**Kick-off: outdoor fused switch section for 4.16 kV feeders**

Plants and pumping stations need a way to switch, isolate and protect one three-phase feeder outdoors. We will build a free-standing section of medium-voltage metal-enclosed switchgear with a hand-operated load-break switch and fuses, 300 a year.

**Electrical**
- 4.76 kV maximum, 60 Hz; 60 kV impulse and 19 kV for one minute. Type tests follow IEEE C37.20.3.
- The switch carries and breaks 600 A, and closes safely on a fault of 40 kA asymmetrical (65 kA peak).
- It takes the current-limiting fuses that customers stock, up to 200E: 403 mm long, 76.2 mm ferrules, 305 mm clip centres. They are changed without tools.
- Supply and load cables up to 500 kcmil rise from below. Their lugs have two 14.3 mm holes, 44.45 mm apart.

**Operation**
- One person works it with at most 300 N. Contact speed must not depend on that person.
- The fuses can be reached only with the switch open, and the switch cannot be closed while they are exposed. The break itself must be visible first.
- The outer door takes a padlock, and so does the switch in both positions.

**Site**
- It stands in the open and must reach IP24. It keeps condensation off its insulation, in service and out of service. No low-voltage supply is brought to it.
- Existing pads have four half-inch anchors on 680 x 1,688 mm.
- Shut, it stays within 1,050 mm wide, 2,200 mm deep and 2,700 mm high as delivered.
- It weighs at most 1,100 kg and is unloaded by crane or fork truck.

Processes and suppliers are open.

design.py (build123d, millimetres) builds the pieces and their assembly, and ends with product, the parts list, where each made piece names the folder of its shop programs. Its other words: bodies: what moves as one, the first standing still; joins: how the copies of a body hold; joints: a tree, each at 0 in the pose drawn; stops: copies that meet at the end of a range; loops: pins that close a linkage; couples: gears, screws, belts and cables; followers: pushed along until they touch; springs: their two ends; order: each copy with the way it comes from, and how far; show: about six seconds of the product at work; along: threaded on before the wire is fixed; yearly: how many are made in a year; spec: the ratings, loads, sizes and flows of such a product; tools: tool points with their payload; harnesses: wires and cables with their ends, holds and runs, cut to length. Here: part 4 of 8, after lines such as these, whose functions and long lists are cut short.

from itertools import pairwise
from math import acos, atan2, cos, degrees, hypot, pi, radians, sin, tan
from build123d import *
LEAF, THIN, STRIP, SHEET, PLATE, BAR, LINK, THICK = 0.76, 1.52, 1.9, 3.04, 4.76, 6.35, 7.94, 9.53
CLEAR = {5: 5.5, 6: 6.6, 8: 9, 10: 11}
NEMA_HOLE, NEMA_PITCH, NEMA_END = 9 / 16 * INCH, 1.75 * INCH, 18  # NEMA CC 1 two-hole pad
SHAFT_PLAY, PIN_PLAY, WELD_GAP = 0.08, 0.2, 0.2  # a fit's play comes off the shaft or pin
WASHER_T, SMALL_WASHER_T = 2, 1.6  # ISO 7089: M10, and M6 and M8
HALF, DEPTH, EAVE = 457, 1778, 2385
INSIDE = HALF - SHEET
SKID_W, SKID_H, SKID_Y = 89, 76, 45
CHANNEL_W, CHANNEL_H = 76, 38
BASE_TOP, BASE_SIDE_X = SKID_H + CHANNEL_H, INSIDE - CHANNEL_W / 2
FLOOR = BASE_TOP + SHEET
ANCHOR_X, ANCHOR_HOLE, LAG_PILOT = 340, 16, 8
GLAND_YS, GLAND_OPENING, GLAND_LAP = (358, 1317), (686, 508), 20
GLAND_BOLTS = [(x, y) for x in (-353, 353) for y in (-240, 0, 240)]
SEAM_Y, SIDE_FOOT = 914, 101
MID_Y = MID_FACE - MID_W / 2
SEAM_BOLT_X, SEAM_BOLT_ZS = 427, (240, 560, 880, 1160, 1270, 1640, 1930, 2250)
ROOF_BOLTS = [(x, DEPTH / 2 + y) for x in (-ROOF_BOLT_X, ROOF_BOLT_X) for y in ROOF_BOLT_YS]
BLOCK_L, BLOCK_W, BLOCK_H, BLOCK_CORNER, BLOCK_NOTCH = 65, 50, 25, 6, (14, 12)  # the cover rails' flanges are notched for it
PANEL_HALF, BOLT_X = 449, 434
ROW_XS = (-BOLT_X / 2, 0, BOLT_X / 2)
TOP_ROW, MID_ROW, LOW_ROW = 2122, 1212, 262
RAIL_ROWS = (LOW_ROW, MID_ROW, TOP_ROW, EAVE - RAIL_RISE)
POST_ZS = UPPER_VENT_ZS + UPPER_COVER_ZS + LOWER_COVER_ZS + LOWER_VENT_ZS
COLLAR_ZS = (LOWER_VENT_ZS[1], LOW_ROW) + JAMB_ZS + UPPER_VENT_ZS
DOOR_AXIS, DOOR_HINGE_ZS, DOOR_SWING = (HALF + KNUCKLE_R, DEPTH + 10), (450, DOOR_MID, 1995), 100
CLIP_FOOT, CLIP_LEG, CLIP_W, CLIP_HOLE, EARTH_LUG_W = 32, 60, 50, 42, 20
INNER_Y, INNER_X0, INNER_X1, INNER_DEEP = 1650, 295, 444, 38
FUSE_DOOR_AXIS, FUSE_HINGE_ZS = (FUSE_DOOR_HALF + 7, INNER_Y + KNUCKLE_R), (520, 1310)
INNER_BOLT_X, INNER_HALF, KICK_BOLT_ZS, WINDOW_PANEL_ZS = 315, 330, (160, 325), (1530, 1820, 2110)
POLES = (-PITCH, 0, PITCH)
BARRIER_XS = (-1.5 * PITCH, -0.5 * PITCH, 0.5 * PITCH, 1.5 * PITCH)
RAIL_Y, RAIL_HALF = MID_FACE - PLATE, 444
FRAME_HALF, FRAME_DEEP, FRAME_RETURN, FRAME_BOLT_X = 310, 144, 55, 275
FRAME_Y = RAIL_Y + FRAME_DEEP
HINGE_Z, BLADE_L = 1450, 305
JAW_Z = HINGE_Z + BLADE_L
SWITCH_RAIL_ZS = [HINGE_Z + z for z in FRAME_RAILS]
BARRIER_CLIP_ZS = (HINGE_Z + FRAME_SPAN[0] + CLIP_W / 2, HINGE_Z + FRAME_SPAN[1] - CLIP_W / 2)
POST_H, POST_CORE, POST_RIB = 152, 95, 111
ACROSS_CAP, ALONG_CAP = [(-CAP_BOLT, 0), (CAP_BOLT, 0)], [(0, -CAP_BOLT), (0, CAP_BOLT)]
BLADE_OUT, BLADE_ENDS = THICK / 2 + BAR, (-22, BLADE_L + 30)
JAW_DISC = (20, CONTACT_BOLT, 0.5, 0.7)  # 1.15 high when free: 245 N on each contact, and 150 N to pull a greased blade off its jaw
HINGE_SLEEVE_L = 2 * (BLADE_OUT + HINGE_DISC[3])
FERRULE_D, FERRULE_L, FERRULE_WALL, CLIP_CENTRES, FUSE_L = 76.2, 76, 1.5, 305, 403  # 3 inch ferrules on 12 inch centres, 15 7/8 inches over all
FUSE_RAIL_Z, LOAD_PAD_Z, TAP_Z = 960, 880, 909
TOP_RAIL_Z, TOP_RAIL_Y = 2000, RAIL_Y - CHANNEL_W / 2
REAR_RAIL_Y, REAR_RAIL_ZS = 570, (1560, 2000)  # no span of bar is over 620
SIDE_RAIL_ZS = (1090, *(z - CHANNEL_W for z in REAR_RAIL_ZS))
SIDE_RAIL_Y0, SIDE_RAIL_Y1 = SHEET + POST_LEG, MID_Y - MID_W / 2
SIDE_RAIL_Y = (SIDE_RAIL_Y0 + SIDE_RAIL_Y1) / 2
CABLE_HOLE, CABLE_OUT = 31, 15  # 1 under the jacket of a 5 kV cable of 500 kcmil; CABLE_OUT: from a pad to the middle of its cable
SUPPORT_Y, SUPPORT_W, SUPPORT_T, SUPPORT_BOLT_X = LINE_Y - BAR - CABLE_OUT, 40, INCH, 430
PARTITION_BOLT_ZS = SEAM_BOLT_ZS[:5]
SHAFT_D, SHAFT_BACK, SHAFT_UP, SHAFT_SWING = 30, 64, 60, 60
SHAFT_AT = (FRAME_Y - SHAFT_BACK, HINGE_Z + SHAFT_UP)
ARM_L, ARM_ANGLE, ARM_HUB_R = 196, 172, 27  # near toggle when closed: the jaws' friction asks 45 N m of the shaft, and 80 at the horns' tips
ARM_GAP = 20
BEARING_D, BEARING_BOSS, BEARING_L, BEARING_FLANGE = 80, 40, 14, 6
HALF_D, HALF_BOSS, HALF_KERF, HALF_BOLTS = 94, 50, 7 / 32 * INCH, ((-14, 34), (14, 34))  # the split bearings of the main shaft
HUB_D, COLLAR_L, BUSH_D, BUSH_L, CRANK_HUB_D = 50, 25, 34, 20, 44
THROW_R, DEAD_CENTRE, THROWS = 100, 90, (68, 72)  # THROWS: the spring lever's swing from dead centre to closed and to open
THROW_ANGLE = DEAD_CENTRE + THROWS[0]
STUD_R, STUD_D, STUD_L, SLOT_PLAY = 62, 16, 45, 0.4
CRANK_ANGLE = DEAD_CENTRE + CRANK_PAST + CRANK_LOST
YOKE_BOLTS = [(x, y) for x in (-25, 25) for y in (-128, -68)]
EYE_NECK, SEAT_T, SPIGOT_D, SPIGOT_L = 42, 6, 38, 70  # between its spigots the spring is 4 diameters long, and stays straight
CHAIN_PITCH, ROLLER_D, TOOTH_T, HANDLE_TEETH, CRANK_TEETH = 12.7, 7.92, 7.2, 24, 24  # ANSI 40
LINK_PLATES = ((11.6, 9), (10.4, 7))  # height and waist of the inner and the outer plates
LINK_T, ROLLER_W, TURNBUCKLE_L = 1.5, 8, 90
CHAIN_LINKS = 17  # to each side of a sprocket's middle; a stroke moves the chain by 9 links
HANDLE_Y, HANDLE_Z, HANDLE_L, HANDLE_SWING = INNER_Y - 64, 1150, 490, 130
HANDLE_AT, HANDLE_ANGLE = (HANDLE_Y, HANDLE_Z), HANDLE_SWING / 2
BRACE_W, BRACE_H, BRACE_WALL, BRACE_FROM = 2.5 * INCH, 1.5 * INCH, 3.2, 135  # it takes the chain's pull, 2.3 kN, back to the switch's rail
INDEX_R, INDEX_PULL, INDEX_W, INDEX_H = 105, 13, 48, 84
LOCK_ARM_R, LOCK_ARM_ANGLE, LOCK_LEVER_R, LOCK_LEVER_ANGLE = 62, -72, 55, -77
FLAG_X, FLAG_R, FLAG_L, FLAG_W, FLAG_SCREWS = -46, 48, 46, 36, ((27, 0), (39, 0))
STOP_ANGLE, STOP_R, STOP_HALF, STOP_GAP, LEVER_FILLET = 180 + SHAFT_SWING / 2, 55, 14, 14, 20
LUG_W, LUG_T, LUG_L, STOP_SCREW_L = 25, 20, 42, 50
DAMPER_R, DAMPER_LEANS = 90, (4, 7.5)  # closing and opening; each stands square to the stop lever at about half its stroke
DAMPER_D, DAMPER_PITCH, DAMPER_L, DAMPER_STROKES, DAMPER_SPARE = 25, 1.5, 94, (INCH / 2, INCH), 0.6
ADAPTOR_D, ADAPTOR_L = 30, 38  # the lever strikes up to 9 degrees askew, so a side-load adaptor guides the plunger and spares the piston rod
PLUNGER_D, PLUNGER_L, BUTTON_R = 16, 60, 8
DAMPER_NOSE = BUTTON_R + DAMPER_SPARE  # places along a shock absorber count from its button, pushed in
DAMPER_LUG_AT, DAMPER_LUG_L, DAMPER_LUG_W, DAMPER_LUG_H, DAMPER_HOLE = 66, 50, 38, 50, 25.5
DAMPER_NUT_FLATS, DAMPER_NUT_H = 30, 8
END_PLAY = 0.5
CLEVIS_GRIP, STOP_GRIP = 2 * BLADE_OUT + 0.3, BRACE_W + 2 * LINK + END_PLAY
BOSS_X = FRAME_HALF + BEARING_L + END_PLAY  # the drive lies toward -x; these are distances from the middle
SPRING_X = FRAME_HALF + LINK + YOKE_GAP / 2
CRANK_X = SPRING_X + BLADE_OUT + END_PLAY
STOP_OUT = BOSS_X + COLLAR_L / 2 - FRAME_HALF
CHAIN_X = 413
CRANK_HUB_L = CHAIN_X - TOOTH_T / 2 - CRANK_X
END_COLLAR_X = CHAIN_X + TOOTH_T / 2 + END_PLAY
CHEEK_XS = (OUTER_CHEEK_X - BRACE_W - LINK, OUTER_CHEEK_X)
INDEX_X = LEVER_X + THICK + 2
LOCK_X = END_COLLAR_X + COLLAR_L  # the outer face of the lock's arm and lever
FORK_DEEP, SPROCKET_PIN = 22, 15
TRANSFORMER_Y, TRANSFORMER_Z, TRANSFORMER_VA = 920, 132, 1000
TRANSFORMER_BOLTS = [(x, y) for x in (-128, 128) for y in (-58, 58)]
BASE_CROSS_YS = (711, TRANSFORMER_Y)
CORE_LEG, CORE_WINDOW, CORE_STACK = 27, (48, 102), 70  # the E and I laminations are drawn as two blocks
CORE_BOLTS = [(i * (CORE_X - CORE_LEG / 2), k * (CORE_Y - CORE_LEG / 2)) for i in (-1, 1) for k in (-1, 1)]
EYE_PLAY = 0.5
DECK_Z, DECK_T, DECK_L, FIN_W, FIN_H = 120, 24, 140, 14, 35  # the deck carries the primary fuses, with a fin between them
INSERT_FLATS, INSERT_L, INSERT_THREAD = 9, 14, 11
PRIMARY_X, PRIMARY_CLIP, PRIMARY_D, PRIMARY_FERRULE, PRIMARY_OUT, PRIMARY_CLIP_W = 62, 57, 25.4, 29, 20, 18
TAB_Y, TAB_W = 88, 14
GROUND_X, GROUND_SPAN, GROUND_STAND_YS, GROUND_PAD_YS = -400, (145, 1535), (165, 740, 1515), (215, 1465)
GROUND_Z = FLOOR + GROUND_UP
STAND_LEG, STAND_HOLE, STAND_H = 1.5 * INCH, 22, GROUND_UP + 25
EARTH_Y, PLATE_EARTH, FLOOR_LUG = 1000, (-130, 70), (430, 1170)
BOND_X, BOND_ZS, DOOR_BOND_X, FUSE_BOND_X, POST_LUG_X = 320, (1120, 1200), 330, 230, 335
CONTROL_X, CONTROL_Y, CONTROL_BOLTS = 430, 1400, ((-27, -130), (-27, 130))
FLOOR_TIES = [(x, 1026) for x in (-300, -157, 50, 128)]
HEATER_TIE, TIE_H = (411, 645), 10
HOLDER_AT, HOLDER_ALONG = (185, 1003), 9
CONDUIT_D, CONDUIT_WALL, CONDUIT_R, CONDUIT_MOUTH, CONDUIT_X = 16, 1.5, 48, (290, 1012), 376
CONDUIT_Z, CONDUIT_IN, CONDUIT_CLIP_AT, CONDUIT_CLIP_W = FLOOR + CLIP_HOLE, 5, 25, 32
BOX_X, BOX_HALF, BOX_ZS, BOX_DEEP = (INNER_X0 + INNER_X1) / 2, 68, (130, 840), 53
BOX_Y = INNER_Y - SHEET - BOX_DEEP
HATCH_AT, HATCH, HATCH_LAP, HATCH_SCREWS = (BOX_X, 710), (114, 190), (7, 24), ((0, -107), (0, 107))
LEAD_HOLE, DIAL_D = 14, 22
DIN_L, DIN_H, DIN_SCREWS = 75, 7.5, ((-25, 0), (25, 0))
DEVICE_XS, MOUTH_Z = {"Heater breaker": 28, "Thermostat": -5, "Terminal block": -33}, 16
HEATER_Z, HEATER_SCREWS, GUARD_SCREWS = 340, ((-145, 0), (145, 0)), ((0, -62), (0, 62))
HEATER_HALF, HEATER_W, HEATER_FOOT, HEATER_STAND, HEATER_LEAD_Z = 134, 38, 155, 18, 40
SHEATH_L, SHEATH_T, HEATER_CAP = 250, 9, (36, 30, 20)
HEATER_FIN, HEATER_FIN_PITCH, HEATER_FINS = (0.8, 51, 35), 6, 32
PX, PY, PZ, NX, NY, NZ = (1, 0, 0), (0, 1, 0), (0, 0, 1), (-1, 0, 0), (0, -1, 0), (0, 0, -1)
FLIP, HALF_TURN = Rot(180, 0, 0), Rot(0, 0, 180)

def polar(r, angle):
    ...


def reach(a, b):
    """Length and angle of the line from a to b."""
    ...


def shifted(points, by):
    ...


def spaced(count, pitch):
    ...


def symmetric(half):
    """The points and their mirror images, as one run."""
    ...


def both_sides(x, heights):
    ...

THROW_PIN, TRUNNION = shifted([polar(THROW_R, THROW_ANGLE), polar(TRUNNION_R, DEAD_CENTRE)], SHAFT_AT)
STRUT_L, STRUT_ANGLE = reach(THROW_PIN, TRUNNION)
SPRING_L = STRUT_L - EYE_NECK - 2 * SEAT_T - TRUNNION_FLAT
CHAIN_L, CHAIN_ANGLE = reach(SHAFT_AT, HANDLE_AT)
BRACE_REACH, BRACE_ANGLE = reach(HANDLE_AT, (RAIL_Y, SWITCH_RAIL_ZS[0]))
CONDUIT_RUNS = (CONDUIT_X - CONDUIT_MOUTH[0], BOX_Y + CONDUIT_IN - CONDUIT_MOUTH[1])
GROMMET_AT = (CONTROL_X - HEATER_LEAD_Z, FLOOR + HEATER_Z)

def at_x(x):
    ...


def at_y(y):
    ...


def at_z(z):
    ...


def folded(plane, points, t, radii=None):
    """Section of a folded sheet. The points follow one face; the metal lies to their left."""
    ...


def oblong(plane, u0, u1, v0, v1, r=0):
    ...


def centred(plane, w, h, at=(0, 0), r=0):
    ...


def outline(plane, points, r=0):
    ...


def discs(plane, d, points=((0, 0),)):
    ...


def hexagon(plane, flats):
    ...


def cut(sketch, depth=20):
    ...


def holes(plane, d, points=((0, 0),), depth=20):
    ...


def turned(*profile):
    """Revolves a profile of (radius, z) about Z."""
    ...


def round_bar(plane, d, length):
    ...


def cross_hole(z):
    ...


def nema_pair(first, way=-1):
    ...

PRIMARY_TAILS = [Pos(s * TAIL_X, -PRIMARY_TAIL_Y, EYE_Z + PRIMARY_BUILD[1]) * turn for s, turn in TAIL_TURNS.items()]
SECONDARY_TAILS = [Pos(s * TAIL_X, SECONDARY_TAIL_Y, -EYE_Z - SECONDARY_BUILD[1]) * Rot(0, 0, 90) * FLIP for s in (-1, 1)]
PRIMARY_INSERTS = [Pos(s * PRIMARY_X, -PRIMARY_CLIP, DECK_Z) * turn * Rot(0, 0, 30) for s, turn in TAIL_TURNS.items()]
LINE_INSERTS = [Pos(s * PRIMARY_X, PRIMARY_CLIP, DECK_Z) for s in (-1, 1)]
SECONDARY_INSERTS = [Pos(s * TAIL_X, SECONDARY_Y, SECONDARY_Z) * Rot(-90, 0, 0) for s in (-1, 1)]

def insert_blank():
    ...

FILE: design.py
def make_damper_case():
    """With the sleeve of its side-load adaptor screwed on its nose."""
    with BuildPart() as part:
        add(round_bar(at_z(DAMPER_NOSE), ADAPTOR_D, ADAPTOR_L))
        add(round_bar(at_z(DAMPER_NOSE + ADAPTOR_L), DAMPER_D, DAMPER_L))
        holes(at_z(0), PLUNGER_D + SHAFT_PLAY, depth=PLUNGER_L + DAMPER_SPARE)
    return part.part


def make_damper_plunger():
    """The adaptor's plunger; the piston rod behind it stays inside."""
    with BuildPart() as part:
        Sphere(BUTTON_R, arc_size2=0, align=None)
        extrude(discs(at_z(0), PLUNGER_D), PLUNGER_L, PZ)
    return part.part


def make_damper_nut():
    with BuildPart() as part:
        extrude(hexagon(at_z(0), DAMPER_NUT_FLATS), DAMPER_NUT_H, PZ)
        holes(at_z(0), DAMPER_D)
    return part.part


def pitch_radius(teeth):
    return CHAIN_PITCH / 2 / sin(pi / teeth)


def sprocket_plate(teeth):
    r = pitch_radius(teeth)
    extrude(discs(at_z(0), 2 * r + 5), TOOTH_T / 2, both=True)
    holes(at_z(0), ROLLER_D + 2, [polar(r + 1, 360 * k / teeth) for k in range(teeth)])


def make_handle_sprocket():
    with BuildPart() as part:
        sprocket_plate(HANDLE_TEETH)
        extrude(discs(at_z(0), HUB_D), 25, PZ)
        holes(at_z(0), SHAFT_D, depth=30)
        cross_hole(SPROCKET_PIN)
    return part.part


def make_crank_sprocket():
    with BuildPart() as part:
        sprocket_plate(CRANK_TEETH)
        holes(at_z(0), BUSH_D + 1)
    return part.part


def chain_pins(centre, teeth, start, leave):
    """The pins of a length of chain whose middle lies on a sprocket at the angle start, and which runs off it at leave to each side."""
    r, turn, half = pitch_radius(teeth), 1 if leave > start else -1, []
    for k in range(CHAIN_LINKS + 1):
        wrapped = min(k, abs(leave - start) * teeth / 360)
        half += shifted(shifted([polar(r, start + turn * wrapped * 360 / teeth)], centre), polar((k - wrapped) * CHAIN_PITCH, leave + turn * 90))
    return [(u, -v) for u, v in half[:0:-1]] + half[:-1]  # an inner link at each end


def link_plates(z, pairs, height, waist):
    with BuildSketch(at_z(z)) as sketch:
        with Locations([Pos(*a) * Rot(0, 0, reach(a, b)[1]) for a, b in pairs]):
            Rectangle(CHAIN_PITCH, waist, align=(Align.MIN, Align.CENTER))
            with Locations((0, 0), (CHAIN_PITCH, 0)):
                Circle(height / 2)
    return sketch.sketch


def chain_links(pins):
    with BuildPart() as part:
        extrude(discs(at_z(0), ROLLER_D - 0.02, pins), ROLLER_W / 2, both=True)
        for layer, plate in enumerate(LINK_PLATES):
            inside, pairs = ROLLER_W / 2 + layer * LINK_T, list(pairwise(pins))[layer::2]
            extrude([face for z in (-inside - LINK_T, inside) for face in link_plates(z, pairs, *plate).faces()], LINK_T, PZ)
    return part.part


def chain_rod(a, b):
    """A rod with a turnbuckle and its lock nuts, from the pin a to the pin b."""
    middle, half = Plane((a + b) / 2, x_dir=PZ, z_dir=b - a), (b - a).length / 2
    with BuildPart() as part:
        extrude(hexagon(middle, 17), TURNBUCKLE_L / 2, both=True)
        extrude(discs(middle, 8), half - CHAIN_PITCH, both=True)
        for side in (-1, 1):
            rod_end = middle.offset(side * (half - CHAIN_PITCH))
            extrude(hexagon(middle.offset(side * TURNBUCKLE_L / 2), 13), side * 6)
            extrude(hexagon(rod_end, 13), -side * 14)
            extrude(centred(rod_end, 6, 6), side * CHAIN_PITCH)
    return part.part


def make_chain():
    """One length round the crank sprocket at the origin and one round the handle sprocket on X, joined by two rods with turnbuckles."""
    leave = degrees(acos((pitch_radius(CRANK_TEETH) - pitch_radius(HANDLE_TEETH)) / CHAIN_L))
    upper, lower = chain_pins((0, 0), CRANK_TEETH, 180, leave), chain_pins((CHAIN_L, 0), HANDLE_TEETH, 0, leave)
    with BuildPart() as part:
        add([chain_links(upper), chain_links(lower), *(chain_rod(Vector(upper[end]), Vector(lower[end])) for end in (0, -1))])
    return part.part


def make_fuse_barrel(d, ferrule, centres):
    """The sand-filled tube of a fuse."""
    with BuildPart() as part:
        Cylinder(d / 2 - FERRULE_WALL, centres - ferrule + 2 * FERRULE_WALL)
    return part.part


def make_fuse_ferrule(d, length):
    """Its boss is the filling plug at one end of a fuse, and the blown-fuse indicator at the other."""
    with BuildPart() as part:
        Cylinder(d / 2, length)
        chamfer(part.edges().sort_by(Axis.Z)[-1], 2)
        extrude(discs(at_z(length / 2), d / 6), 2, PZ)
        holes(at_z(-length / 2), d - 2 * FERRULE_WALL, depth=FERRULE_WALL)
    return part.part


def make_cable_lug():
    """Its palm lies on z = 0 with the first hole at the origin; its barrel points to -y."""
    heel = -NEMA_PITCH - 22
    with BuildPart() as part:
        extrude(oblong(at_z(0), -19, 19, heel - 10, 16, 4), BAR, PZ)
        extrude(discs(at_y(heel), 27, [(0, CABLE_OUT)]), 65, NY)
        holes(at_y(heel - 65), 21, [(0, CABLE_OUT)], 52)
        holes(at_z(0), NEMA_HOLE, nema_pair(0))
    return part.part


def make_coil_insert():
    with BuildPart() as part:
        add(insert_blank())
        holes(at_z(0), 5, depth=INSERT_THREAD)
    return part.part


def make_din_rail():
    """EN 60715 top hat, 35 x 7.5."""
    half = [(13.5, 0), (13.5, DIN_H - 1), (17.5, DIN_H - 1), (17.5, DIN_H), (12.5, DIN_H), (12.5, 1)]
    with BuildPart() as part:
        extrude(outline(at_x(-DIN_L / 2), symmetric(half)), DIN_L, PX)
        with BuildSketch(), GridLocations(25, 0, 3, 1):
            SlotOverall(15, 5.3)
        extrude(amount=1, mode=Mode.SUBTRACT)
    return part.part


def make_din_device(width, height, shoulder, nose, terminals, dial=0):
    """Its recess lies on the rail's lips at z = 0, and its hooks reach behind them. terminals: x and the end, -1 or 1."""
    h = height / 2
    half = [(17.65, 0), (17.65, -1.2), (16.4, -1.2), (17.65, -4), (h, -4), (h, shoulder), (h / 2, shoulder), (h / 2, nose)]
    with BuildPart() as part:
        extrude(outline(at_x(-width / 2), symmetric(half)), width, PX)
        for x, end in terminals:
            holes(at_z(shoulder), 4, [(x, 0.75 * h * end)], 5)
            holes(at_y(h * end), 4, [(x, MOUTH_Z)], 8)
        if dial:
            extrude(discs(at_z(nose), dial), 6, PZ)
    return part.part


def make_lead_grommet():
    r, rim, top = LEAD_HOLE / 2, LEAD_HOLE / 2 + 2, STRIP + 3
    with BuildPart() as part:
        turned((4, -3), (r - 1, -3), (rim, 0), (r, 0), (r, STRIP), (rim, STRIP), (rim, top), (4, top))
    return part.part


def make_conduit_bush():
    """Pushed into an end of the conduit; it keeps the wires off the cut edge."""
    r, bore = CONDUIT_D / 2, CONDUIT_D / 2 - CONDUIT_WALL + 0.02
    with BuildPart() as part:
        turned((bore - 1, -8), (bore, -8), (bore, 0), (r, 0), (r, 2), (bore, 2), (bore - 1, 1))
    return part.part


def make_tie_mount():
    with BuildPart() as part:
        extrude(oblong(at_z(0), -14, 14, -14, 14, 2), 2, PZ)
        extrude(oblong(at_z(2), -6, 6, -4, 4), 4, PZ)
        cut(oblong(at_y(0), -3, 3, 2, 4))
    return part.part


def make_heater():
    """Finned strip heater on its own stand-off feet. A ceramic cap holds the cut-out, and brings the leads out beyond the hot sheath."""
    length, width, height = HEATER_CAP
    with BuildPart() as part:
        extrude(folded(at_y(-HEATER_W / 2), symmetric([(-HEATER_FOOT, 0), (-HEATER_HALF, 0), (-HEATER_HALF, HEATER_STAND)]), THIN), HEATER_W, PY)
        extrude(centred(at_z(HEATER_STAND + THIN), SHEATH_L, HEATER_W, r=3), SHEATH_T, PZ)
        extrude(centred(at_z(HEATER_STAND + THIN + SHEATH_T), length, width, (HEATER_HALF - length / 2, 0), 2), height, PZ)
        with Locations((0, 0, HEATER_STAND + THIN + SHEATH_T / 2)), GridLocations(HEATER_FIN_PITCH, 0, HEATER_FINS, 1):
            Box(*HEATER_FIN)
        holes(at_z(0), CLEAR[5], HEATER_SCREWS)
    return part.part


# ================================================================ Where each copy goes, in the order of assembly
PLACES, BODIES, JOINS = {}, {"cabinet": []}, []


def facing(point, out, along=None):
    """A place with its Z along out and its X along along."""
    return Plane(point, along or (PY if out[0] else PX), out).location


def side_view(x, at, angle=0):
    """A place for a piece drawn in side view, at (y, z)."""
    return facing((x, *at), PX) * Rot(0, 0, angle)


def on_rear(y, points):
    return [facing((x, y, z), NY) for x, z in points]


def on_front(y, points):
    return [facing((x, y, z), PY, NX) for x, z in points]


def on_top(z, points):
    return [Pos(x, y, z) for x, y in points]


def underneath(z, points):
    return [place * FLIP for place in on_top(z, points)]


def spots(places, points=((0, 0),), z=0):
    return [place * Pos(x, y, z) for place in places for x, y in points]


def way(place, local=PZ):
    return [round(v, 6) + 0.0 for v in (place * Pos(*local)).position - place.position]


def lug_seat(lug):
    return lug * Pos(0, 0, CLIP_HOLE) * Rot(0, -90, 0)


def join(kind, copies, hosts):
    """Joins the copies to their hosts, an equal share to each."""
    JOINS.extend([copy, hosts[k * len(hosts) // len(copies)], kind] for k, copy in enumerate(copies))

class Build:
    """A run of assembly steps: the product's own, or a group's that is built aside."""

    def __init__(self, name="", body="cabinet"):
        self.name, self.body, self.steps = name, body, []

    def put(self, piece, places, come=None, travel=100, body=None, via=(), **how):
        """Puts copies in one step, from the way come or else along their Z, and gives their names. via: the further moves of a crooked way."""
        places = places if isinstance(places, list) else [places]
        known = PLACES.setdefault(piece, [])
        names = [f"{piece}-{len(known) + k + 1}" for k in range(len(places))]
        known += places
        BODIES.setdefault(body or self.body, []).extend(names)
        come = come or way(places[0])
        way_in = {"path": [[travel * v for v in come], *via]} if via else {"from": come, "travel": travel}
        self.steps.append({"put": list(names), **(how or way_in)})
        return names

    def together(self):
        """Makes one step of the last two, for the halves of a bought unit."""
        last = self.steps.pop()
        self.steps[-1]["put"] += last["put"]

    def fit(self, group, come=None, travel=100, **how):
        self.steps += [{"group": group.name, "steps": group.steps}, {"put": ["@" + group.name], **(how or {"from": come, "travel": travel})}]

    def bolt(self, piece, seats, nut=None, grip=0, washer=None, body=None, via=(), nut_via=()):
        """Bolts whose heads bear on the seats; with a nut beyond grip, and a washer (piece, thickness) under each."""
        lift, length = washer[1] if washer else 0, int(piece.rpartition("x")[2])
        far = [seat * FLIP for seat in spots(seats, z=-grip)]
        if washer:
            self.put(washer[0], seats, travel=10, body=body)
        names = self.put(piece, spots(seats, z=lift), travel=length + 2, body=body, via=via)
        if nut and washer:
            self.put(washer[0], far, travel=length - grip, body=body, via=nut_via)
        if nut:
            self.put(nut, spots(far, z=lift), travel=length - grip - 2 * lift + 0.5, body=body, via=nut_via)
        return names

    def weld_nuts(self, d, seats, hosts, via=()):
        join("weld", self.put(f"Weld nut M{d}", seats, travel=10, via=via), hosts)

    def earth(self, seat, grip):
        """A bolt for one earth wire, with washers that bite through the paint. Gives the bolt and its seat."""
        return *self.bolt("Earth bolt M6x16", [seat], "Nut M6", grip, ("Lock washer M6", 0.7)), seat

    def pin(self, piece, clip, seats, grip, body=None, via=()):
        names = self.put(piece, seats, travel=grip + 6, body=body, via=via)
        for seat in seats:
            self.put(clip, seat * Pos(0, 0, -grip) * FLIP, way(seat, NX), 14, body, via)
        return names

    def jaw_bolt(self, at):
        """Presses a pair of blades on the jaw between them, through a washer and a disc spring on each side."""
        for side in (Rot(), FLIP):
            self.put("Washer M10", at * side * Pos(0, 0, BLADE_OUT), travel=10)
        self.bolt("Bolt M10x45", spots([at], z=BLADE_OUT + WASHER_T), "Locknut M10", 2 * (BLADE_OUT + WASHER_T), ("Contact spring", JAW_DISC[3]))

    def hinge_bolt(self, at, body):
        """Hangs a pair of blades on their terminal, with a disc spring on each side."""
        self.put("Hinge sleeve", at * Pos(0, 0, -HINGE_SLEEVE_L / 2), travel=30, body=body)
        for side in (Rot(), FLIP):
            self.put("Hinge spring", at * side * Pos(0, 0, BLADE_OUT), travel=10, body=body)
        self.bolt("Bolt M10x45", spots([at], z=HINGE_SLEEVE_L / 2), "Locknut M10", HINGE_SLEEVE_L, ("Washer M10", WASHER_T), body)

    def fuses(self, kind, places, centres, clips, come):
        self.put(f"{kind} fuse", places, come)
        join("snap", clips, self.put(f"{kind} ferrule", [place * end * Pos(0, 0, centres / 2) for place in places for end in (FLIP, Rot())], come))
        self.together()

    def posts(self, seats, via=()):
        """Cements an insulator for each seat, and bolts it on from behind the steel."""
        for seat in seats:
            post = Build(f"insulator {len(PLACES.get('Insulator', [])) + 1}")
            shell = post.put("Insulator", seat)
            for end in (seat, seat * Pos(0, 0, POST_H) * FLIP):
                cap = post.put("Insulator cap", end, way(end, NZ), 25)
                join("glue", cap + shell, post.put("Cement", end, in_place="poured"))  # cemented
            self.fit(post, way(seat), 30)
        self.bolt("Bolt M10x20", [seat * FLIP for seat in spots(seats, ACROSS_CAP, -PLATE)], via=via)


CONE_8, CONE_10, CONE_12 = ("Conical washer M8", 2), ("Conical washer M10", 2.5), ("Conical washer M12", 3)
DOOR_OPEN = {"door latch": 90, "weather door": DOOR_SWING}
IDLE, TRIP = CRANK_ANGLE - THROW_ANGLE, CRANK_ANGLE - DEAD_CENTRE  # the handle's travel until the crank meets the stud, and to dead centre
HANDLE_FREE = {**DOOR_OPEN, "index pin": INDEX_PULL}
SWITCH_OPEN = {**HANDLE_FREE, "handle": HANDLE_SWING, "spring lever": sum(THROWS) - HANDLE_SWING, "main shaft": SHAFT_SWING}
OPENING = ((0, 0), (18, 18), (36, 44), (SHAFT_SWING, 0))  # the main shaft's turn, and the arcing blades' lag
line = Build()

# ---------------------------------------------------------------- Welded frame
# Welds are MIG fillets, stitched on sheet and tacked on nuts; each weldment is coated before anything is bolted to it.
# A bolted panel is earthed by its serrated bolts or by faces that are masked in coating.
frame = Build("frame")
floor = frame.put("Floor", Pos(0, 0, BASE_TOP))
join("weld", frame.put("Base end", on_top(SKID_H, [(0, SKID_Y), (0, DEPTH - SKID_Y)]), NZ), floor)
base_sides = frame.put("Base side", [Pos(s * BASE_SIDE_X, DEPTH / 2, SKID_H) * Rot(0, 0, 90) for s in (-1, 1)], NZ)
join("weld", base_sides, floor)
join("weld", frame.put("Base cross", on_top(SKID_H, [(0, y) for y in BASE_CROSS_YS]), NZ), floor)
join("weld", frame.put("Ground stand", [Pos(GROUND_X, y + STAND_HOLE, FLOOR) * HALF_TURN for y in GROUND_STAND_YS]), floor)
floor_lug = Pos(*FLOOR_LUG, FLOOR) * Rot(0, 0, -90)
join("weld", frame.put("Earth lug", floor_lug), floor)
rear_left, front_right = frame.put("Corner post A", [Pos(-INSIDE, SHEET), Pos(INSIDE, DEPTH - SHEET) * HALF_TURN])
rear_right, front_left = frame.put("Corner post B", [Pos(INSIDE, SHEET), Pos(-INSIDE, DEPTH - SHEET) * HALF_TURN])
middle_posts = frame.put("Middle post", [Pos(-INSIDE, MID_Y), Pos(INSIDE, MID_Y) * HALF_TURN])
box = Build("hinge post")
hinge_post = box.put("Hinge post", Pos(0, INNER_Y))
box.weld_nuts(6, on_rear(INNER_Y - SHEET, [(INNER_BOLT_X, z) for z in KICK_BOLT_ZS + WINDOW_PANEL_ZS]), hinge_post)
box.weld_nuts(5, on_rear(INNER_Y - SHEET, shifted(HATCH_SCREWS, HATCH_AT)), hinge_post)
control_box = box.put("Control box", Pos(BOX_X, BOX_Y) * HALF_TURN, NY)
join("weld", control_box, hinge_post)
box.weld_nuts(5, on_rear(BOX_Y, shifted(DIN_SCREWS, HATCH_AT)), control_box)
frame.fit(box, PZ)
conduit_at = Pos(*CONDUIT_MOUTH, CONDUIT_Z)
conduit = frame.put("Conduit", conduit_at, NY, 20)
conduit_clip = frame.put("Conduit clip", conduit_at * Pos(CONDUIT_CLIP_AT, 0, -CLIP_HOLE) * HALF_TURN, NX, 40)
join("weld", conduit + conduit + floor, control_box + conduit_clip + conduit_clip)
# The leaves of each door's hinges are tacked in a jig, on one rod through all their knuckles.
fuse_hinges = [Pos(*FUSE_DOOR_AXIS, z) for z in FUSE_HINGE_ZS]
fuse_leaves = frame.put("Frame leaf", fuse_hinges, PY, 30)
post_lug = facing((POST_LUG_X, INNER_Y - SHEET, BOND_ZS[0]), NY)  # keeps the fuse door's bond clear of the flanges
join("weld", fuse_leaves + frame.put("Earth lug", post_lug), hinge_post)
operator = Build("operator post")
operator_post = operator.put("Operator post", Pos(0, INNER_Y))
operator.weld_nuts(6, on_rear(INNER_Y - SHEET, [(-INNER_BOLT_X, z) for z in KICK_BOLT_ZS + WINDOW_PANEL_ZS]), operator_post)
handle_cheeks = operator.put("Handle cheek", [side_view(-x - LINK, HANDLE_AT) for x in CHEEK_XS], NY)
join("weld", handle_cheeks, operator_post)
index_bracket = operator.put("Index bracket", side_view(-INDEX_X - INDEX_W, HANDLE_AT), PY)
join("weld", index_bracket, operator_post)
frame.fit(operator, PZ)
join("weld", [rear_left, rear_right, front_left, front_right] + middle_posts + hinge_post + operator_post, floor)
rails = frame.put("Mounting rail", on_front(RAIL_Y, [(0, z) for z in (FUSE_RAIL_Z, *SWITCH_RAIL_ZS)]), PZ, 1400)
rails += frame.put("Mounting rail", Pos(0, TOP_RAIL_Y, TOP_RAIL_Z), PZ, 400)
for post in middle_posts:
    join("weld", rails, [post])
join("weld", handle_cheeks + rails[1:2], frame.put("Handle brace", side_view(BRACE_W / 2 - CHEEK_XS[1], HANDLE_AT, BRACE_ANGLE), PZ, 300))
for z in SIDE_RAIL_ZS:
    side_rails = [frame.put("Side rail", facing((s * INSIDE, SIDE_RAIL_Y, z), (s, 0, 0)))[0] for s in (-1, 1)]
    join("weld", [rear_left, middle_posts[0], rear_right, middle_posts[1]], side_rails)
    if z + CHANNEL_W in REAR_RAIL_ZS:
        join("weld", side_rails, frame.put("Mounting rail", on_rear(REAR_RAIL_Y, [(0, z + CHANNEL_W)]), PZ))
    else:
        frame.weld_nuts(8, underneath(z + CHANNEL_W / 2 - PLATE, shifted(both_sides(SUPPORT_BOLT_X, spaced(2, SUPPORT_W)), (0, SUPPORT_Y))), side_rails)
cover_rails = frame.put("Cover rail", [Pos(0, 0, z) for z in RAIL_ROWS], NY)
for post in (rear_left, rear_right):
    join("weld", cover_rails, [post])
join("weld", [front_left, front_right], frame.put("Cover rail", Pos(0, DEPTH, RAIL_ROWS[-1]) * HALF_TURN, PY))
top_rails = frame.put("Top rail", [Pos(-INSIDE, DEPTH / 2, EAVE), Pos(INSIDE, DEPTH / 2, EAVE) * HALF_TURN])
join("weld", [rear_left, middle_posts[0], *operator_post, front_left, rear_right, middle_posts[1], *hinge_post, front_right], top_rails)
frame.weld_nuts(6, underneath(BASE_TOP, [at for y in GLAND_YS for at in shifted(GLAND_BOLTS, (0, y))]), floor)
frame.weld_nuts(8, underneath(BASE_TOP, shifted(TRANSFORMER_BOLTS, (0, TRANSFORMER_Y))), floor)
frame.weld_nuts(8, underneath(BASE_TOP - PLATE, shifted(CONTROL_BOLTS, (CONTROL_X, CONTROL_Y))), base_sides[1:])
frame.weld_nuts(8, on_front(SHEET + PLATE, both_sides(BOLT_X, POST_ZS)), [rear_left, rear_right])
frame.weld_nuts(8, on_rear(DEPTH - SHEET - PLATE, both_sides(BOLT_X, COLLAR_ZS)), [front_left, front_right])
for s, post in zip((-1, 1), middle_posts):
    seam = [(s * SEAM_BOLT_X, z) for z in SEAM_BOLT_ZS]
    for seats in (on_rear(RAIL_Y, seam), on_front(SIDE_RAIL_Y1 + PLATE, seam[:len(PARTITION_BOLT_ZS)])):
        frame.weld_nuts(8, seats, [post], [(-100 * s, 0, 0), (0, -150, 0), (0, 0, EAVE)])
frame.weld_nuts(8, on_front(PLATE, [(0, LOW_ROW)]), cover_rails[:1])
frame.weld_nuts(8, on_front(PLATE, [(x, z) for z in RAIL_ROWS[1:3] for x in ROW_XS]), cover_rails[1:3])
frame.weld_nuts(8, underneath(EAVE - PLATE, ROOF_BOLTS), top_rails, [(0, 0, -70)])
corner = Pos(PLATE - INSIDE, SHEET + PLATE - DEPTH / 2)
for post, turn in ((rear_left, Rot()), (front_right, HALF_TURN), (front_left, FLIP), (rear_right, FLIP * HALF_TURN)):
    join("weld", frame.put("Lifting block", Pos(0, DEPTH / 2, EAVE - BLOCK_H / 2) * turn * corner, PZ), [post])
holder_rail = Pos(*HOLDER_AT, FLOOR) * Rot(0, 0, 90)
frame.weld_nuts(5, [at * FLIP for at in spots([holder_rail], DIN_SCREWS, -SHEET)], floor)

line.put("Skid", [Pos(0, SKID_Y), Pos(0, DEPTH - SKID_Y)])
line.fit(frame, PZ)
for y in (SKID_Y, DEPTH - SKID_Y):
    line.bolt("Lag screw 12x100", on_top(FLOOR, both_sides(ANCHOR_X, [y])), washer=("Washer M12", 2.5), via=[(0, 150 if y < SEAM_Y else -50, 0)])

# ---------------------------------------------------------------- Control transformer, built on the bench
core_at = Pos(0, TRANSFORMER_Y, FLOOR + TRANSFORMER_Z)
coil_at = core_at * Pos(0, 0, -EYE_PLAY)  # the coil rests on the middle leg
cast_coil = Build("cast coil")
embedded = []
for side, tails, inserts in (("Secondary", SECONDARY_TAILS, SECONDARY_INSERTS), ("Primary", PRIMARY_TAILS, PRIMARY_INSERTS)):
    wound = cast_coil.put(f"{side} winding", coil_at, NY)
    wires = cast_coil.put(f"{side} tail", [coil_at * at for at in tails])
    ends = cast_coil.put("Coil insert", [coil_at * at for at in inserts])
    join("solder", wires, wound)
    join("solder", wires, ends)
    embedded += wound + wires + ends
embedded += cast_coil.put("Coil insert", [coil_at * at for at in LINE_INSERTS])
casting = cast_coil.put("Coil casting", coil_at, in_place="poured")
join("overmould", casting * len(embedded), embedded)

transformer = Build("transformer")
core = transformer.put("Core stack", core_at)
transformer.fit(cast_coil, PY, 140)
join("glue", casting, core)  # varnished in
transformer.put("Core yoke", core_at, PY)
transformer.put("Core foot", [core_at, core_at * HALF_TURN], NZ)
transformer.put("Core strap", [core_at, core_at * HALF_TURN])
transformer.bolt("Bolt M6x90", spots([core_at], CORE_BOLTS, CORE_STACK / 2 + SHEET), "Nut M6", CORE_STACK + 2 * SHEET)
clip_seats = spots([coil_at], both_sides(PRIMARY_X, (-PRIMARY_CLIP, PRIMARY_CLIP)), DECK_Z)
primary_clips = transformer.put("Primary clip", [seat * Rot(90, 0, 0) for seat in clip_seats], PZ)
transformer.put("Primary tab", spots(clip_seats[1::2], z=LEAF))
transformer.bolt("Pan screw M5x10", spots(clip_seats[1::2], z=LEAF + STRIP) + spots(clip_seats[::2], z=LEAF))
primary_seats = spots([coil_at], both_sides(PRIMARY_X, [TAB_Y]), DECK_Z + LEAF + STRIP)
secondary_seats = [coil_at * at for at in SECONDARY_INSERTS]
primary_screws = transformer.bolt("Pan screw M5x10", primary_seats, "Nut M5", STRIP)
secondary_screws = transformer.bolt("Pan screw M5x10", secondary_seats)
transformer.fuses("Primary", [at * Rot(-90, 0, 0) for at in spots([coil_at], both_sides(PRIMARY_X, [0]), DECK_Z + PRIMARY_OUT)], 2 * PRIMARY_CLIP, primary_clips, PZ)

# ---------------------------------------------------------------- Gland plates, earthing, transformer and heater
gland_plates = on_top(FLOOR, [(0, y) for y in GLAND_YS])
line.put("Gland plate", gland_plates)
line.bolt("Flange bolt M6x16", spots(gland_plates, GLAND_BOLTS, SHEET))

ground = Build("ground bar")
ground.put("Ground bar", side_view(GROUND_X, (0, GROUND_Z)))
ground_lugs = [side_view(GROUND_X + BAR, (y, GROUND_Z), s * 90) for y, s in zip(GROUND_PAD_YS, (1, -1))]
ground.put("Cable lug", ground_lugs)
ground.bolt("Bolt M12x35", spots(ground_lugs, nema_pair(0), BAR), "Nut M12", 2 * BAR, CONE_12)
bar_earth = ground.earth(side_view(GROUND_X + BAR, (EARTH_Y, GROUND_Z)), BAR)
line.fit(ground, path=[(100, 0, 0), (0, 0, 300)])
line.bolt("Flange bolt M8x25", [side_view(GROUND_X + BAR, (y, GROUND_Z)) for y in GROUND_STAND_YS], "Nut M8", BAR + PLATE)

floor_ties = on_top(FLOOR, FLOOR_TIES)
floor_mounts = line.put("Tie mount", floor_ties, travel=300, via=[(0, 100, 0), (2 * HALF, 0, 0)])
join("glue", floor_mounts, floor)
line.fit(transformer, PZ, 300)
line.bolt("Flange bolt M8x20", spots([core_at], TRANSFORMER_BOLTS, SHEET - TRANSFORMER_Z))


def din_devices(seat, devices, via=()):
    """Screws a rail on, and snaps each device on at its place along it."""
    rail = line.put("DIN rail", seat)
    line.bolt("Pan screw M5x10", spots([seat], DIN_SCREWS, 1))
    for device, along in devices.items():
        join("snap", line.put(device, seat * Pos(along, 0, DIN_H), via=via), rail)


PAST_THE_CORNER = [(-60, 0, 0), (0, 200, 0)]
[box_tie] = [at * Rot(0, 0, 90) for at in on_front(BOX_Y + STRIP, [HEATER_TIE])]
[box_mount] = line.put("Tie mount", box_tie, travel=80, via=PAST_THE_CORNER)
join("glue", [box_mount], control_box)
bushes = line.put("Conduit bush", conduit_at * Rot(0, -90, 0), travel=15)
bushes += line.put("Conduit bush", conduit_at * Pos(*CONDUIT_RUNS) * Rot(-90, 0, 0), travel=15, via=[(0, 0, HATCH_AT[1] - CONDUIT_Z), (0, 300, 0)])
join("press", bushes, conduit)
[grommet_seat] = on_rear(BOX_Y + STRIP, [GROMMET_AT])
join("snap", line.put("Lead grommet", grommet_seat, travel=20), control_box)
din_devices(*on_front(BOX_Y + STRIP, [HATCH_AT]), DEVICE_XS, PAST_THE_CORNER)
din_devices(holder_rail, {"Secondary fuse": HOLDER_ALONG})

control = Build("control plate")
control_at = Pos(CONTROL_X, CONTROL_Y, FLOOR)
control_plate = control.put("Control plate", control_at)
heater = control_at * facing((0, 0, HEATER_Z), NX, PY)
control.weld_nuts(5, [at * FLIP for at in spots([heater], HEATER_SCREWS + GUARD_SCREWS, -SHEET)], control_plate)
plate_earth = control.earth(control_at * facing((0, *PLATE_EARTH), NX), SHEET)
control.put("Heater", heater)
control.bolt("Pan screw M5x10", spots([heater], HEATER_SCREWS, THIN))
control.put("Heater guard", heater)
control.bolt("Pan screw M5x10", spots([heater], GUARD_SCREWS, THIN))
line.fit(control, PZ)
line.bolt("Flange bolt M8x20", spots([control_at], CONTROL_BOLTS, SHEET), via=[(0, 0, 80), (-150, 0, 0)])
floor_earth = line.earth(lug_seat(floor_lug), SHEET)
hatch = on_front(INNER_Y, [HATCH_AT])
line.put("Control cover", hatch, travel=40, via=PAST_THE_CORNER)
line.bolt("Pan screw M5x10", spots(hatch, HATCH_SCREWS, STRIP))

# ---------------------------------------------------------------- Switch, built on the bench
# In switch, drive and latches, a screw with neither locknut nor spring washer goes in with threadlocker.
# Jaws, hinges and the arcing blades' pivots get contact grease.
def barrier_clips(heights):
    return [Pos(x, FRAME_Y, z) * Rot(-90, 0, 0 if x < 0 else 180) * Pos(PLATE / 2, 0) for z in heights for x in BARRIER_XS]


def cross_pin(build, hub, place, z, body, end=1):
    join("press", build.put("Cross pin", place * Pos(0, -end * HUB_D / 2, z) * Rot(-90 * end, 0, 0), travel=HUB_D + 2, body=body), hub)


switch = Build("switch")
switch_frame = switch.put("Switch frame", Pos(0, FRAME_Y, HINGE_Z))
join("weld", switch.put("Clip angle", barrier_clips(BARRIER_CLIP_ZS)), switch_frame)
cheeks = [side_view(FRAME_HALF, SHAFT_AT), side_view(-FRAME_HALF, SHAFT_AT) * FLIP]
for s in (-1, 1):
    switch.weld_nuts(8, [facing((s * FRAME_HALF, SHAFT_AT[0] + y, SHAFT_AT[1] + up * z), (s, 0, 0)) for up in (1, -1) for y, z in HALF_BOLTS], switch_frame)
THROW_ENDS = ((1, STOP_ANGLE), (-1, STOP_ANGLE - SHAFT_SWING))  # closed and open: the stop lever's leading side, and its angle
lugs = [side_view(FRAME_HALF, SHAFT_AT, angle) * Pos(STOP_R, s * (STOP_HALF + STOP_GAP + LUG_T / 2)) * Rot(0, 0, 90 - 90 * s) for s, angle in THROW_ENDS]
join("weld", switch.put("Stop lug", lugs), switch_frame)
dampers = [side_view(FRAME_HALF + STOP_OUT, SHAFT_AT, angle) * Pos(DAMPER_R, s * (STOP_HALF + BUTTON_R)) * Rot(0, 0, 90 - s * (90 + lean)) * Rot(-90, 0, 0)
           for (s, angle), lean in zip(THROW_ENDS, DAMPER_LEANS)]
join("weld", switch.put("Damper lug", spots(dampers, z=DAMPER_LUG_AT), PX), switch_frame)
switch.posts(on_front(FRAME_Y, [(x, z) for z in (HINGE_Z, JAW_Z) for x in POLES]))

DAMPER_JOINTS, plungers = [], []
for body, kind, at, stroke, free in zip(("closing damper", "opening damper"), ("Short damper", "Damper"), dampers, DAMPER_STROKES, (0, 1)):
    damper, run = Build(body), stroke - DAMPER_SPARE
    out = free * run
    damper.put(f"{kind} case", at)
    plungers += damper.put(f"{kind} plunger", at * Pos(0, 0, -out), body=body)
    damper.together()
    damper.put("Damper nut", at * Pos(0, 0, DAMPER_LUG_AT) * FLIP, way(at), DAMPER_L)
    switch.fit(damper, path=[[80 * v for v in way(at, NZ)], (100, 0, 0)])
    switch.put("Damper nut", at * Pos(0, 0, DAMPER_LUG_AT + DAMPER_LUG_L), travel=30)
    DAMPER_JOINTS.append({"name": body, "type": "slide", "on": "cabinet", "moves": body, "at": at.position, "axis": way(at, NZ), "range": [-out, run - out]})

# A jig holds the plates in line for welding; the shaft is then straightened, and its cross hole is drilled from the arms.
main_shaft = Build("main shaft", "main shaft")
bar = main_shaft.put("Main shaft", side_view(0, SHAFT_AT))
join("weld", main_shaft.put("Flag carrier", side_view(FLAG_X, SHAFT_AT), PX, 420), bar)
for x in sorted((pole + off for pole in POLES for off in (-ARM_GAP / 2 - BAR, ARM_GAP / 2)), key=lambda x: abs(x - FLAG_X)):
    join("weld", main_shaft.put("Shaft arm", side_view(x, SHAFT_AT, ARM_ANGLE), PX if x > FLAG_X else NX, 400), bar)
stop_lever = main_shaft.put("Stop lever", side_view(BOSS_X, SHAFT_AT, STOP_ANGLE), PX, 40)
shaft_plate = main_shaft.put("Shaft plate", side_view(-BOSS_X - THICK, SHAFT_AT, THROW_ANGLE), NX, 130)
join("weld", stop_lever + shaft_plate, bar)
for flag, angle in (("Closed flag", 0), ("Open flag", SHAFT_SWING)):
    main_shaft.put(flag, side_view(FLAG_X, SHAFT_AT, angle), (0, *polar(1, angle)))
    main_shaft.bolt("Pan screw M5x10", spots([side_view(FLAG_X, SHAFT_AT, angle) * FLIP], FLAG_SCREWS, THIN))
switch.fit(main_shaft, NY, 160)
for cheek in cheeks:
    halves = spots([cheek, cheek * HALF_TURN], z=-PLATE - BEARING_FLANGE)
    for half in halves:
        switch.put("Bearing half", half, way(half, NZ), 70, via=[way(half, (0, 20, 0)), (0, -200, 0)])
    switch.bolt("Flange bolt M8x20", [at * FLIP for at in spots(halves, HALF_BOLTS)], via=[way(cheek, (0, 0, -48)), (0, -200, 0)])
stop_screws = []  # closed and open
for lug in lugs:
    back = lug * Pos(0, LUG_T / 2, STOP_OUT) * Rot(-90, 0, 0)
    stop = Build(f"stop screw {len(stop_screws) + 1}")
    stop_screws += stop.put("Bolt M10x50", back * Pos(0, 0, STOP_SCREW_L - LUG_T - STOP_GAP))
    stop.put("Nut M10", back, way(back, NZ), STOP_SCREW_L)
    switch.fit(stop, way(back), 35)

STRUT_WAY = (0, *polar(1, STRUT_ANGLE))
strut_at, yoke_at = facing((-SPRING_X, *THROW_PIN), STRUT_WAY), side_view(-FRAME_HALF - LINK, TRUNNION)
toggle = Build("spring toggle")
spring_stay = toggle.put("Spring stay", yoke_at)
join("weld", toggle.put("Spring yoke", yoke_at, NX), spring_stay)
toggle.put("Trunnion", strut_at * Pos(0, 0, STRUT_L), NX, body="trunnion")
strut = Build("spring rod", "spring rod")
eye = strut.put("Rod eye", strut_at)
join("weld", strut.put("Spring rod", strut_at * Pos(0, 0, EYE_NECK / 2)), eye)
spring_foot, spring_head = strut_at * Pos(0, 0, EYE_NECK + SEAT_T), strut_at * Pos(0, 0, EYE_NECK + SEAT_T + SPRING_L)
strut.put("Spring seat", strut_at * Pos(0, 0, EYE_NECK), STRUT_WAY, 430)
strut.put("Main spring", spring_foot, STRUT_WAY, 430, "trunnion")
strut.put("Spring seat", spring_head * Pos(0, 0, SEAT_T) * FLIP, STRUT_WAY, 170, "trunnion")
toggle.fit(strut, way(strut_at, NZ), 80)
throw, throw_at = Build("spring lever", "spring lever"), side_view(-SPRING_X, SHAFT_AT, THROW_ANGLE)
spring_lever = throw.put("Spring lever", throw_at)
stud = throw.put("Drive stud", throw_at * Pos(STUD_R, 0, -STUD_L / 2))
join("press", stud + throw.put("Bush", throw_at * Pos(0, 0, -BUSH_L / 2)), spring_lever)
toggle.fit(throw, way(throw_at, NX), 60)
toggle.pin("Clevis pin", "E-clip 8", [side_view(BLADE_OUT - SPRING_X, THROW_PIN, THROW_ANGLE + 180)], CLEVIS_GRIP, "spring lever")
switch.put("Thrust washer", side_view(-BOSS_X - THICK, SHAFT_AT) * FLIP, travel=130, body="main shaft")
switch.fit(toggle, NX, 150)
switch.bolt("Bolt M8x14", spots([yoke_at], YOKE_BOLTS, LINK + PLATE), washer=("Washer M8", SMALL_WASHER_T))

crank, hub_start = Build("crank", "crank"), side_view(-CRANK_X, SHAFT_AT) * FLIP
crank_hub = crank.put("Crank hub", hub_start)
crank_arm = crank.put("Crank arm", side_view(-CRANK_X - END_PLAY - THICK, SHAFT_AT, CRANK_ANGLE))
join("weld", crank_arm + crank.put("Crank sprocket", side_view(-CHAIN_X, SHAFT_AT, CHAIN_ANGLE) * FLIP), crank_hub)
join("press", [crank.put("Bush", end, way(end, NZ))[0] for end in (hub_start, hub_start * Pos(0, 0, CRANK_HUB_L) * FLIP)], crank_hub)
switch.fit(crank, NX, 100)
collar_at = side_view(-END_COLLAR_X, SHAFT_AT) * FLIP
lock_arm = Build("lock arm", "main shaft")
end_collar = lock_arm.put("Collar", collar_at)
join("weld", lock_arm.put("Lock arm", side_view(-LOCK_X, SHAFT_AT, LOCK_ARM_ANGLE), NX), end_collar)
switch.fit(lock_arm, NX, 30)
cross_pin(switch, end_collar, collar_at, COLLAR_L / 2, "main shaft")

POLE_JOINTS, POLE_LOOPS, POLE_SPRINGS, POLE_STOPS, POLE_FOLLOWERS = [], [], [], [], []
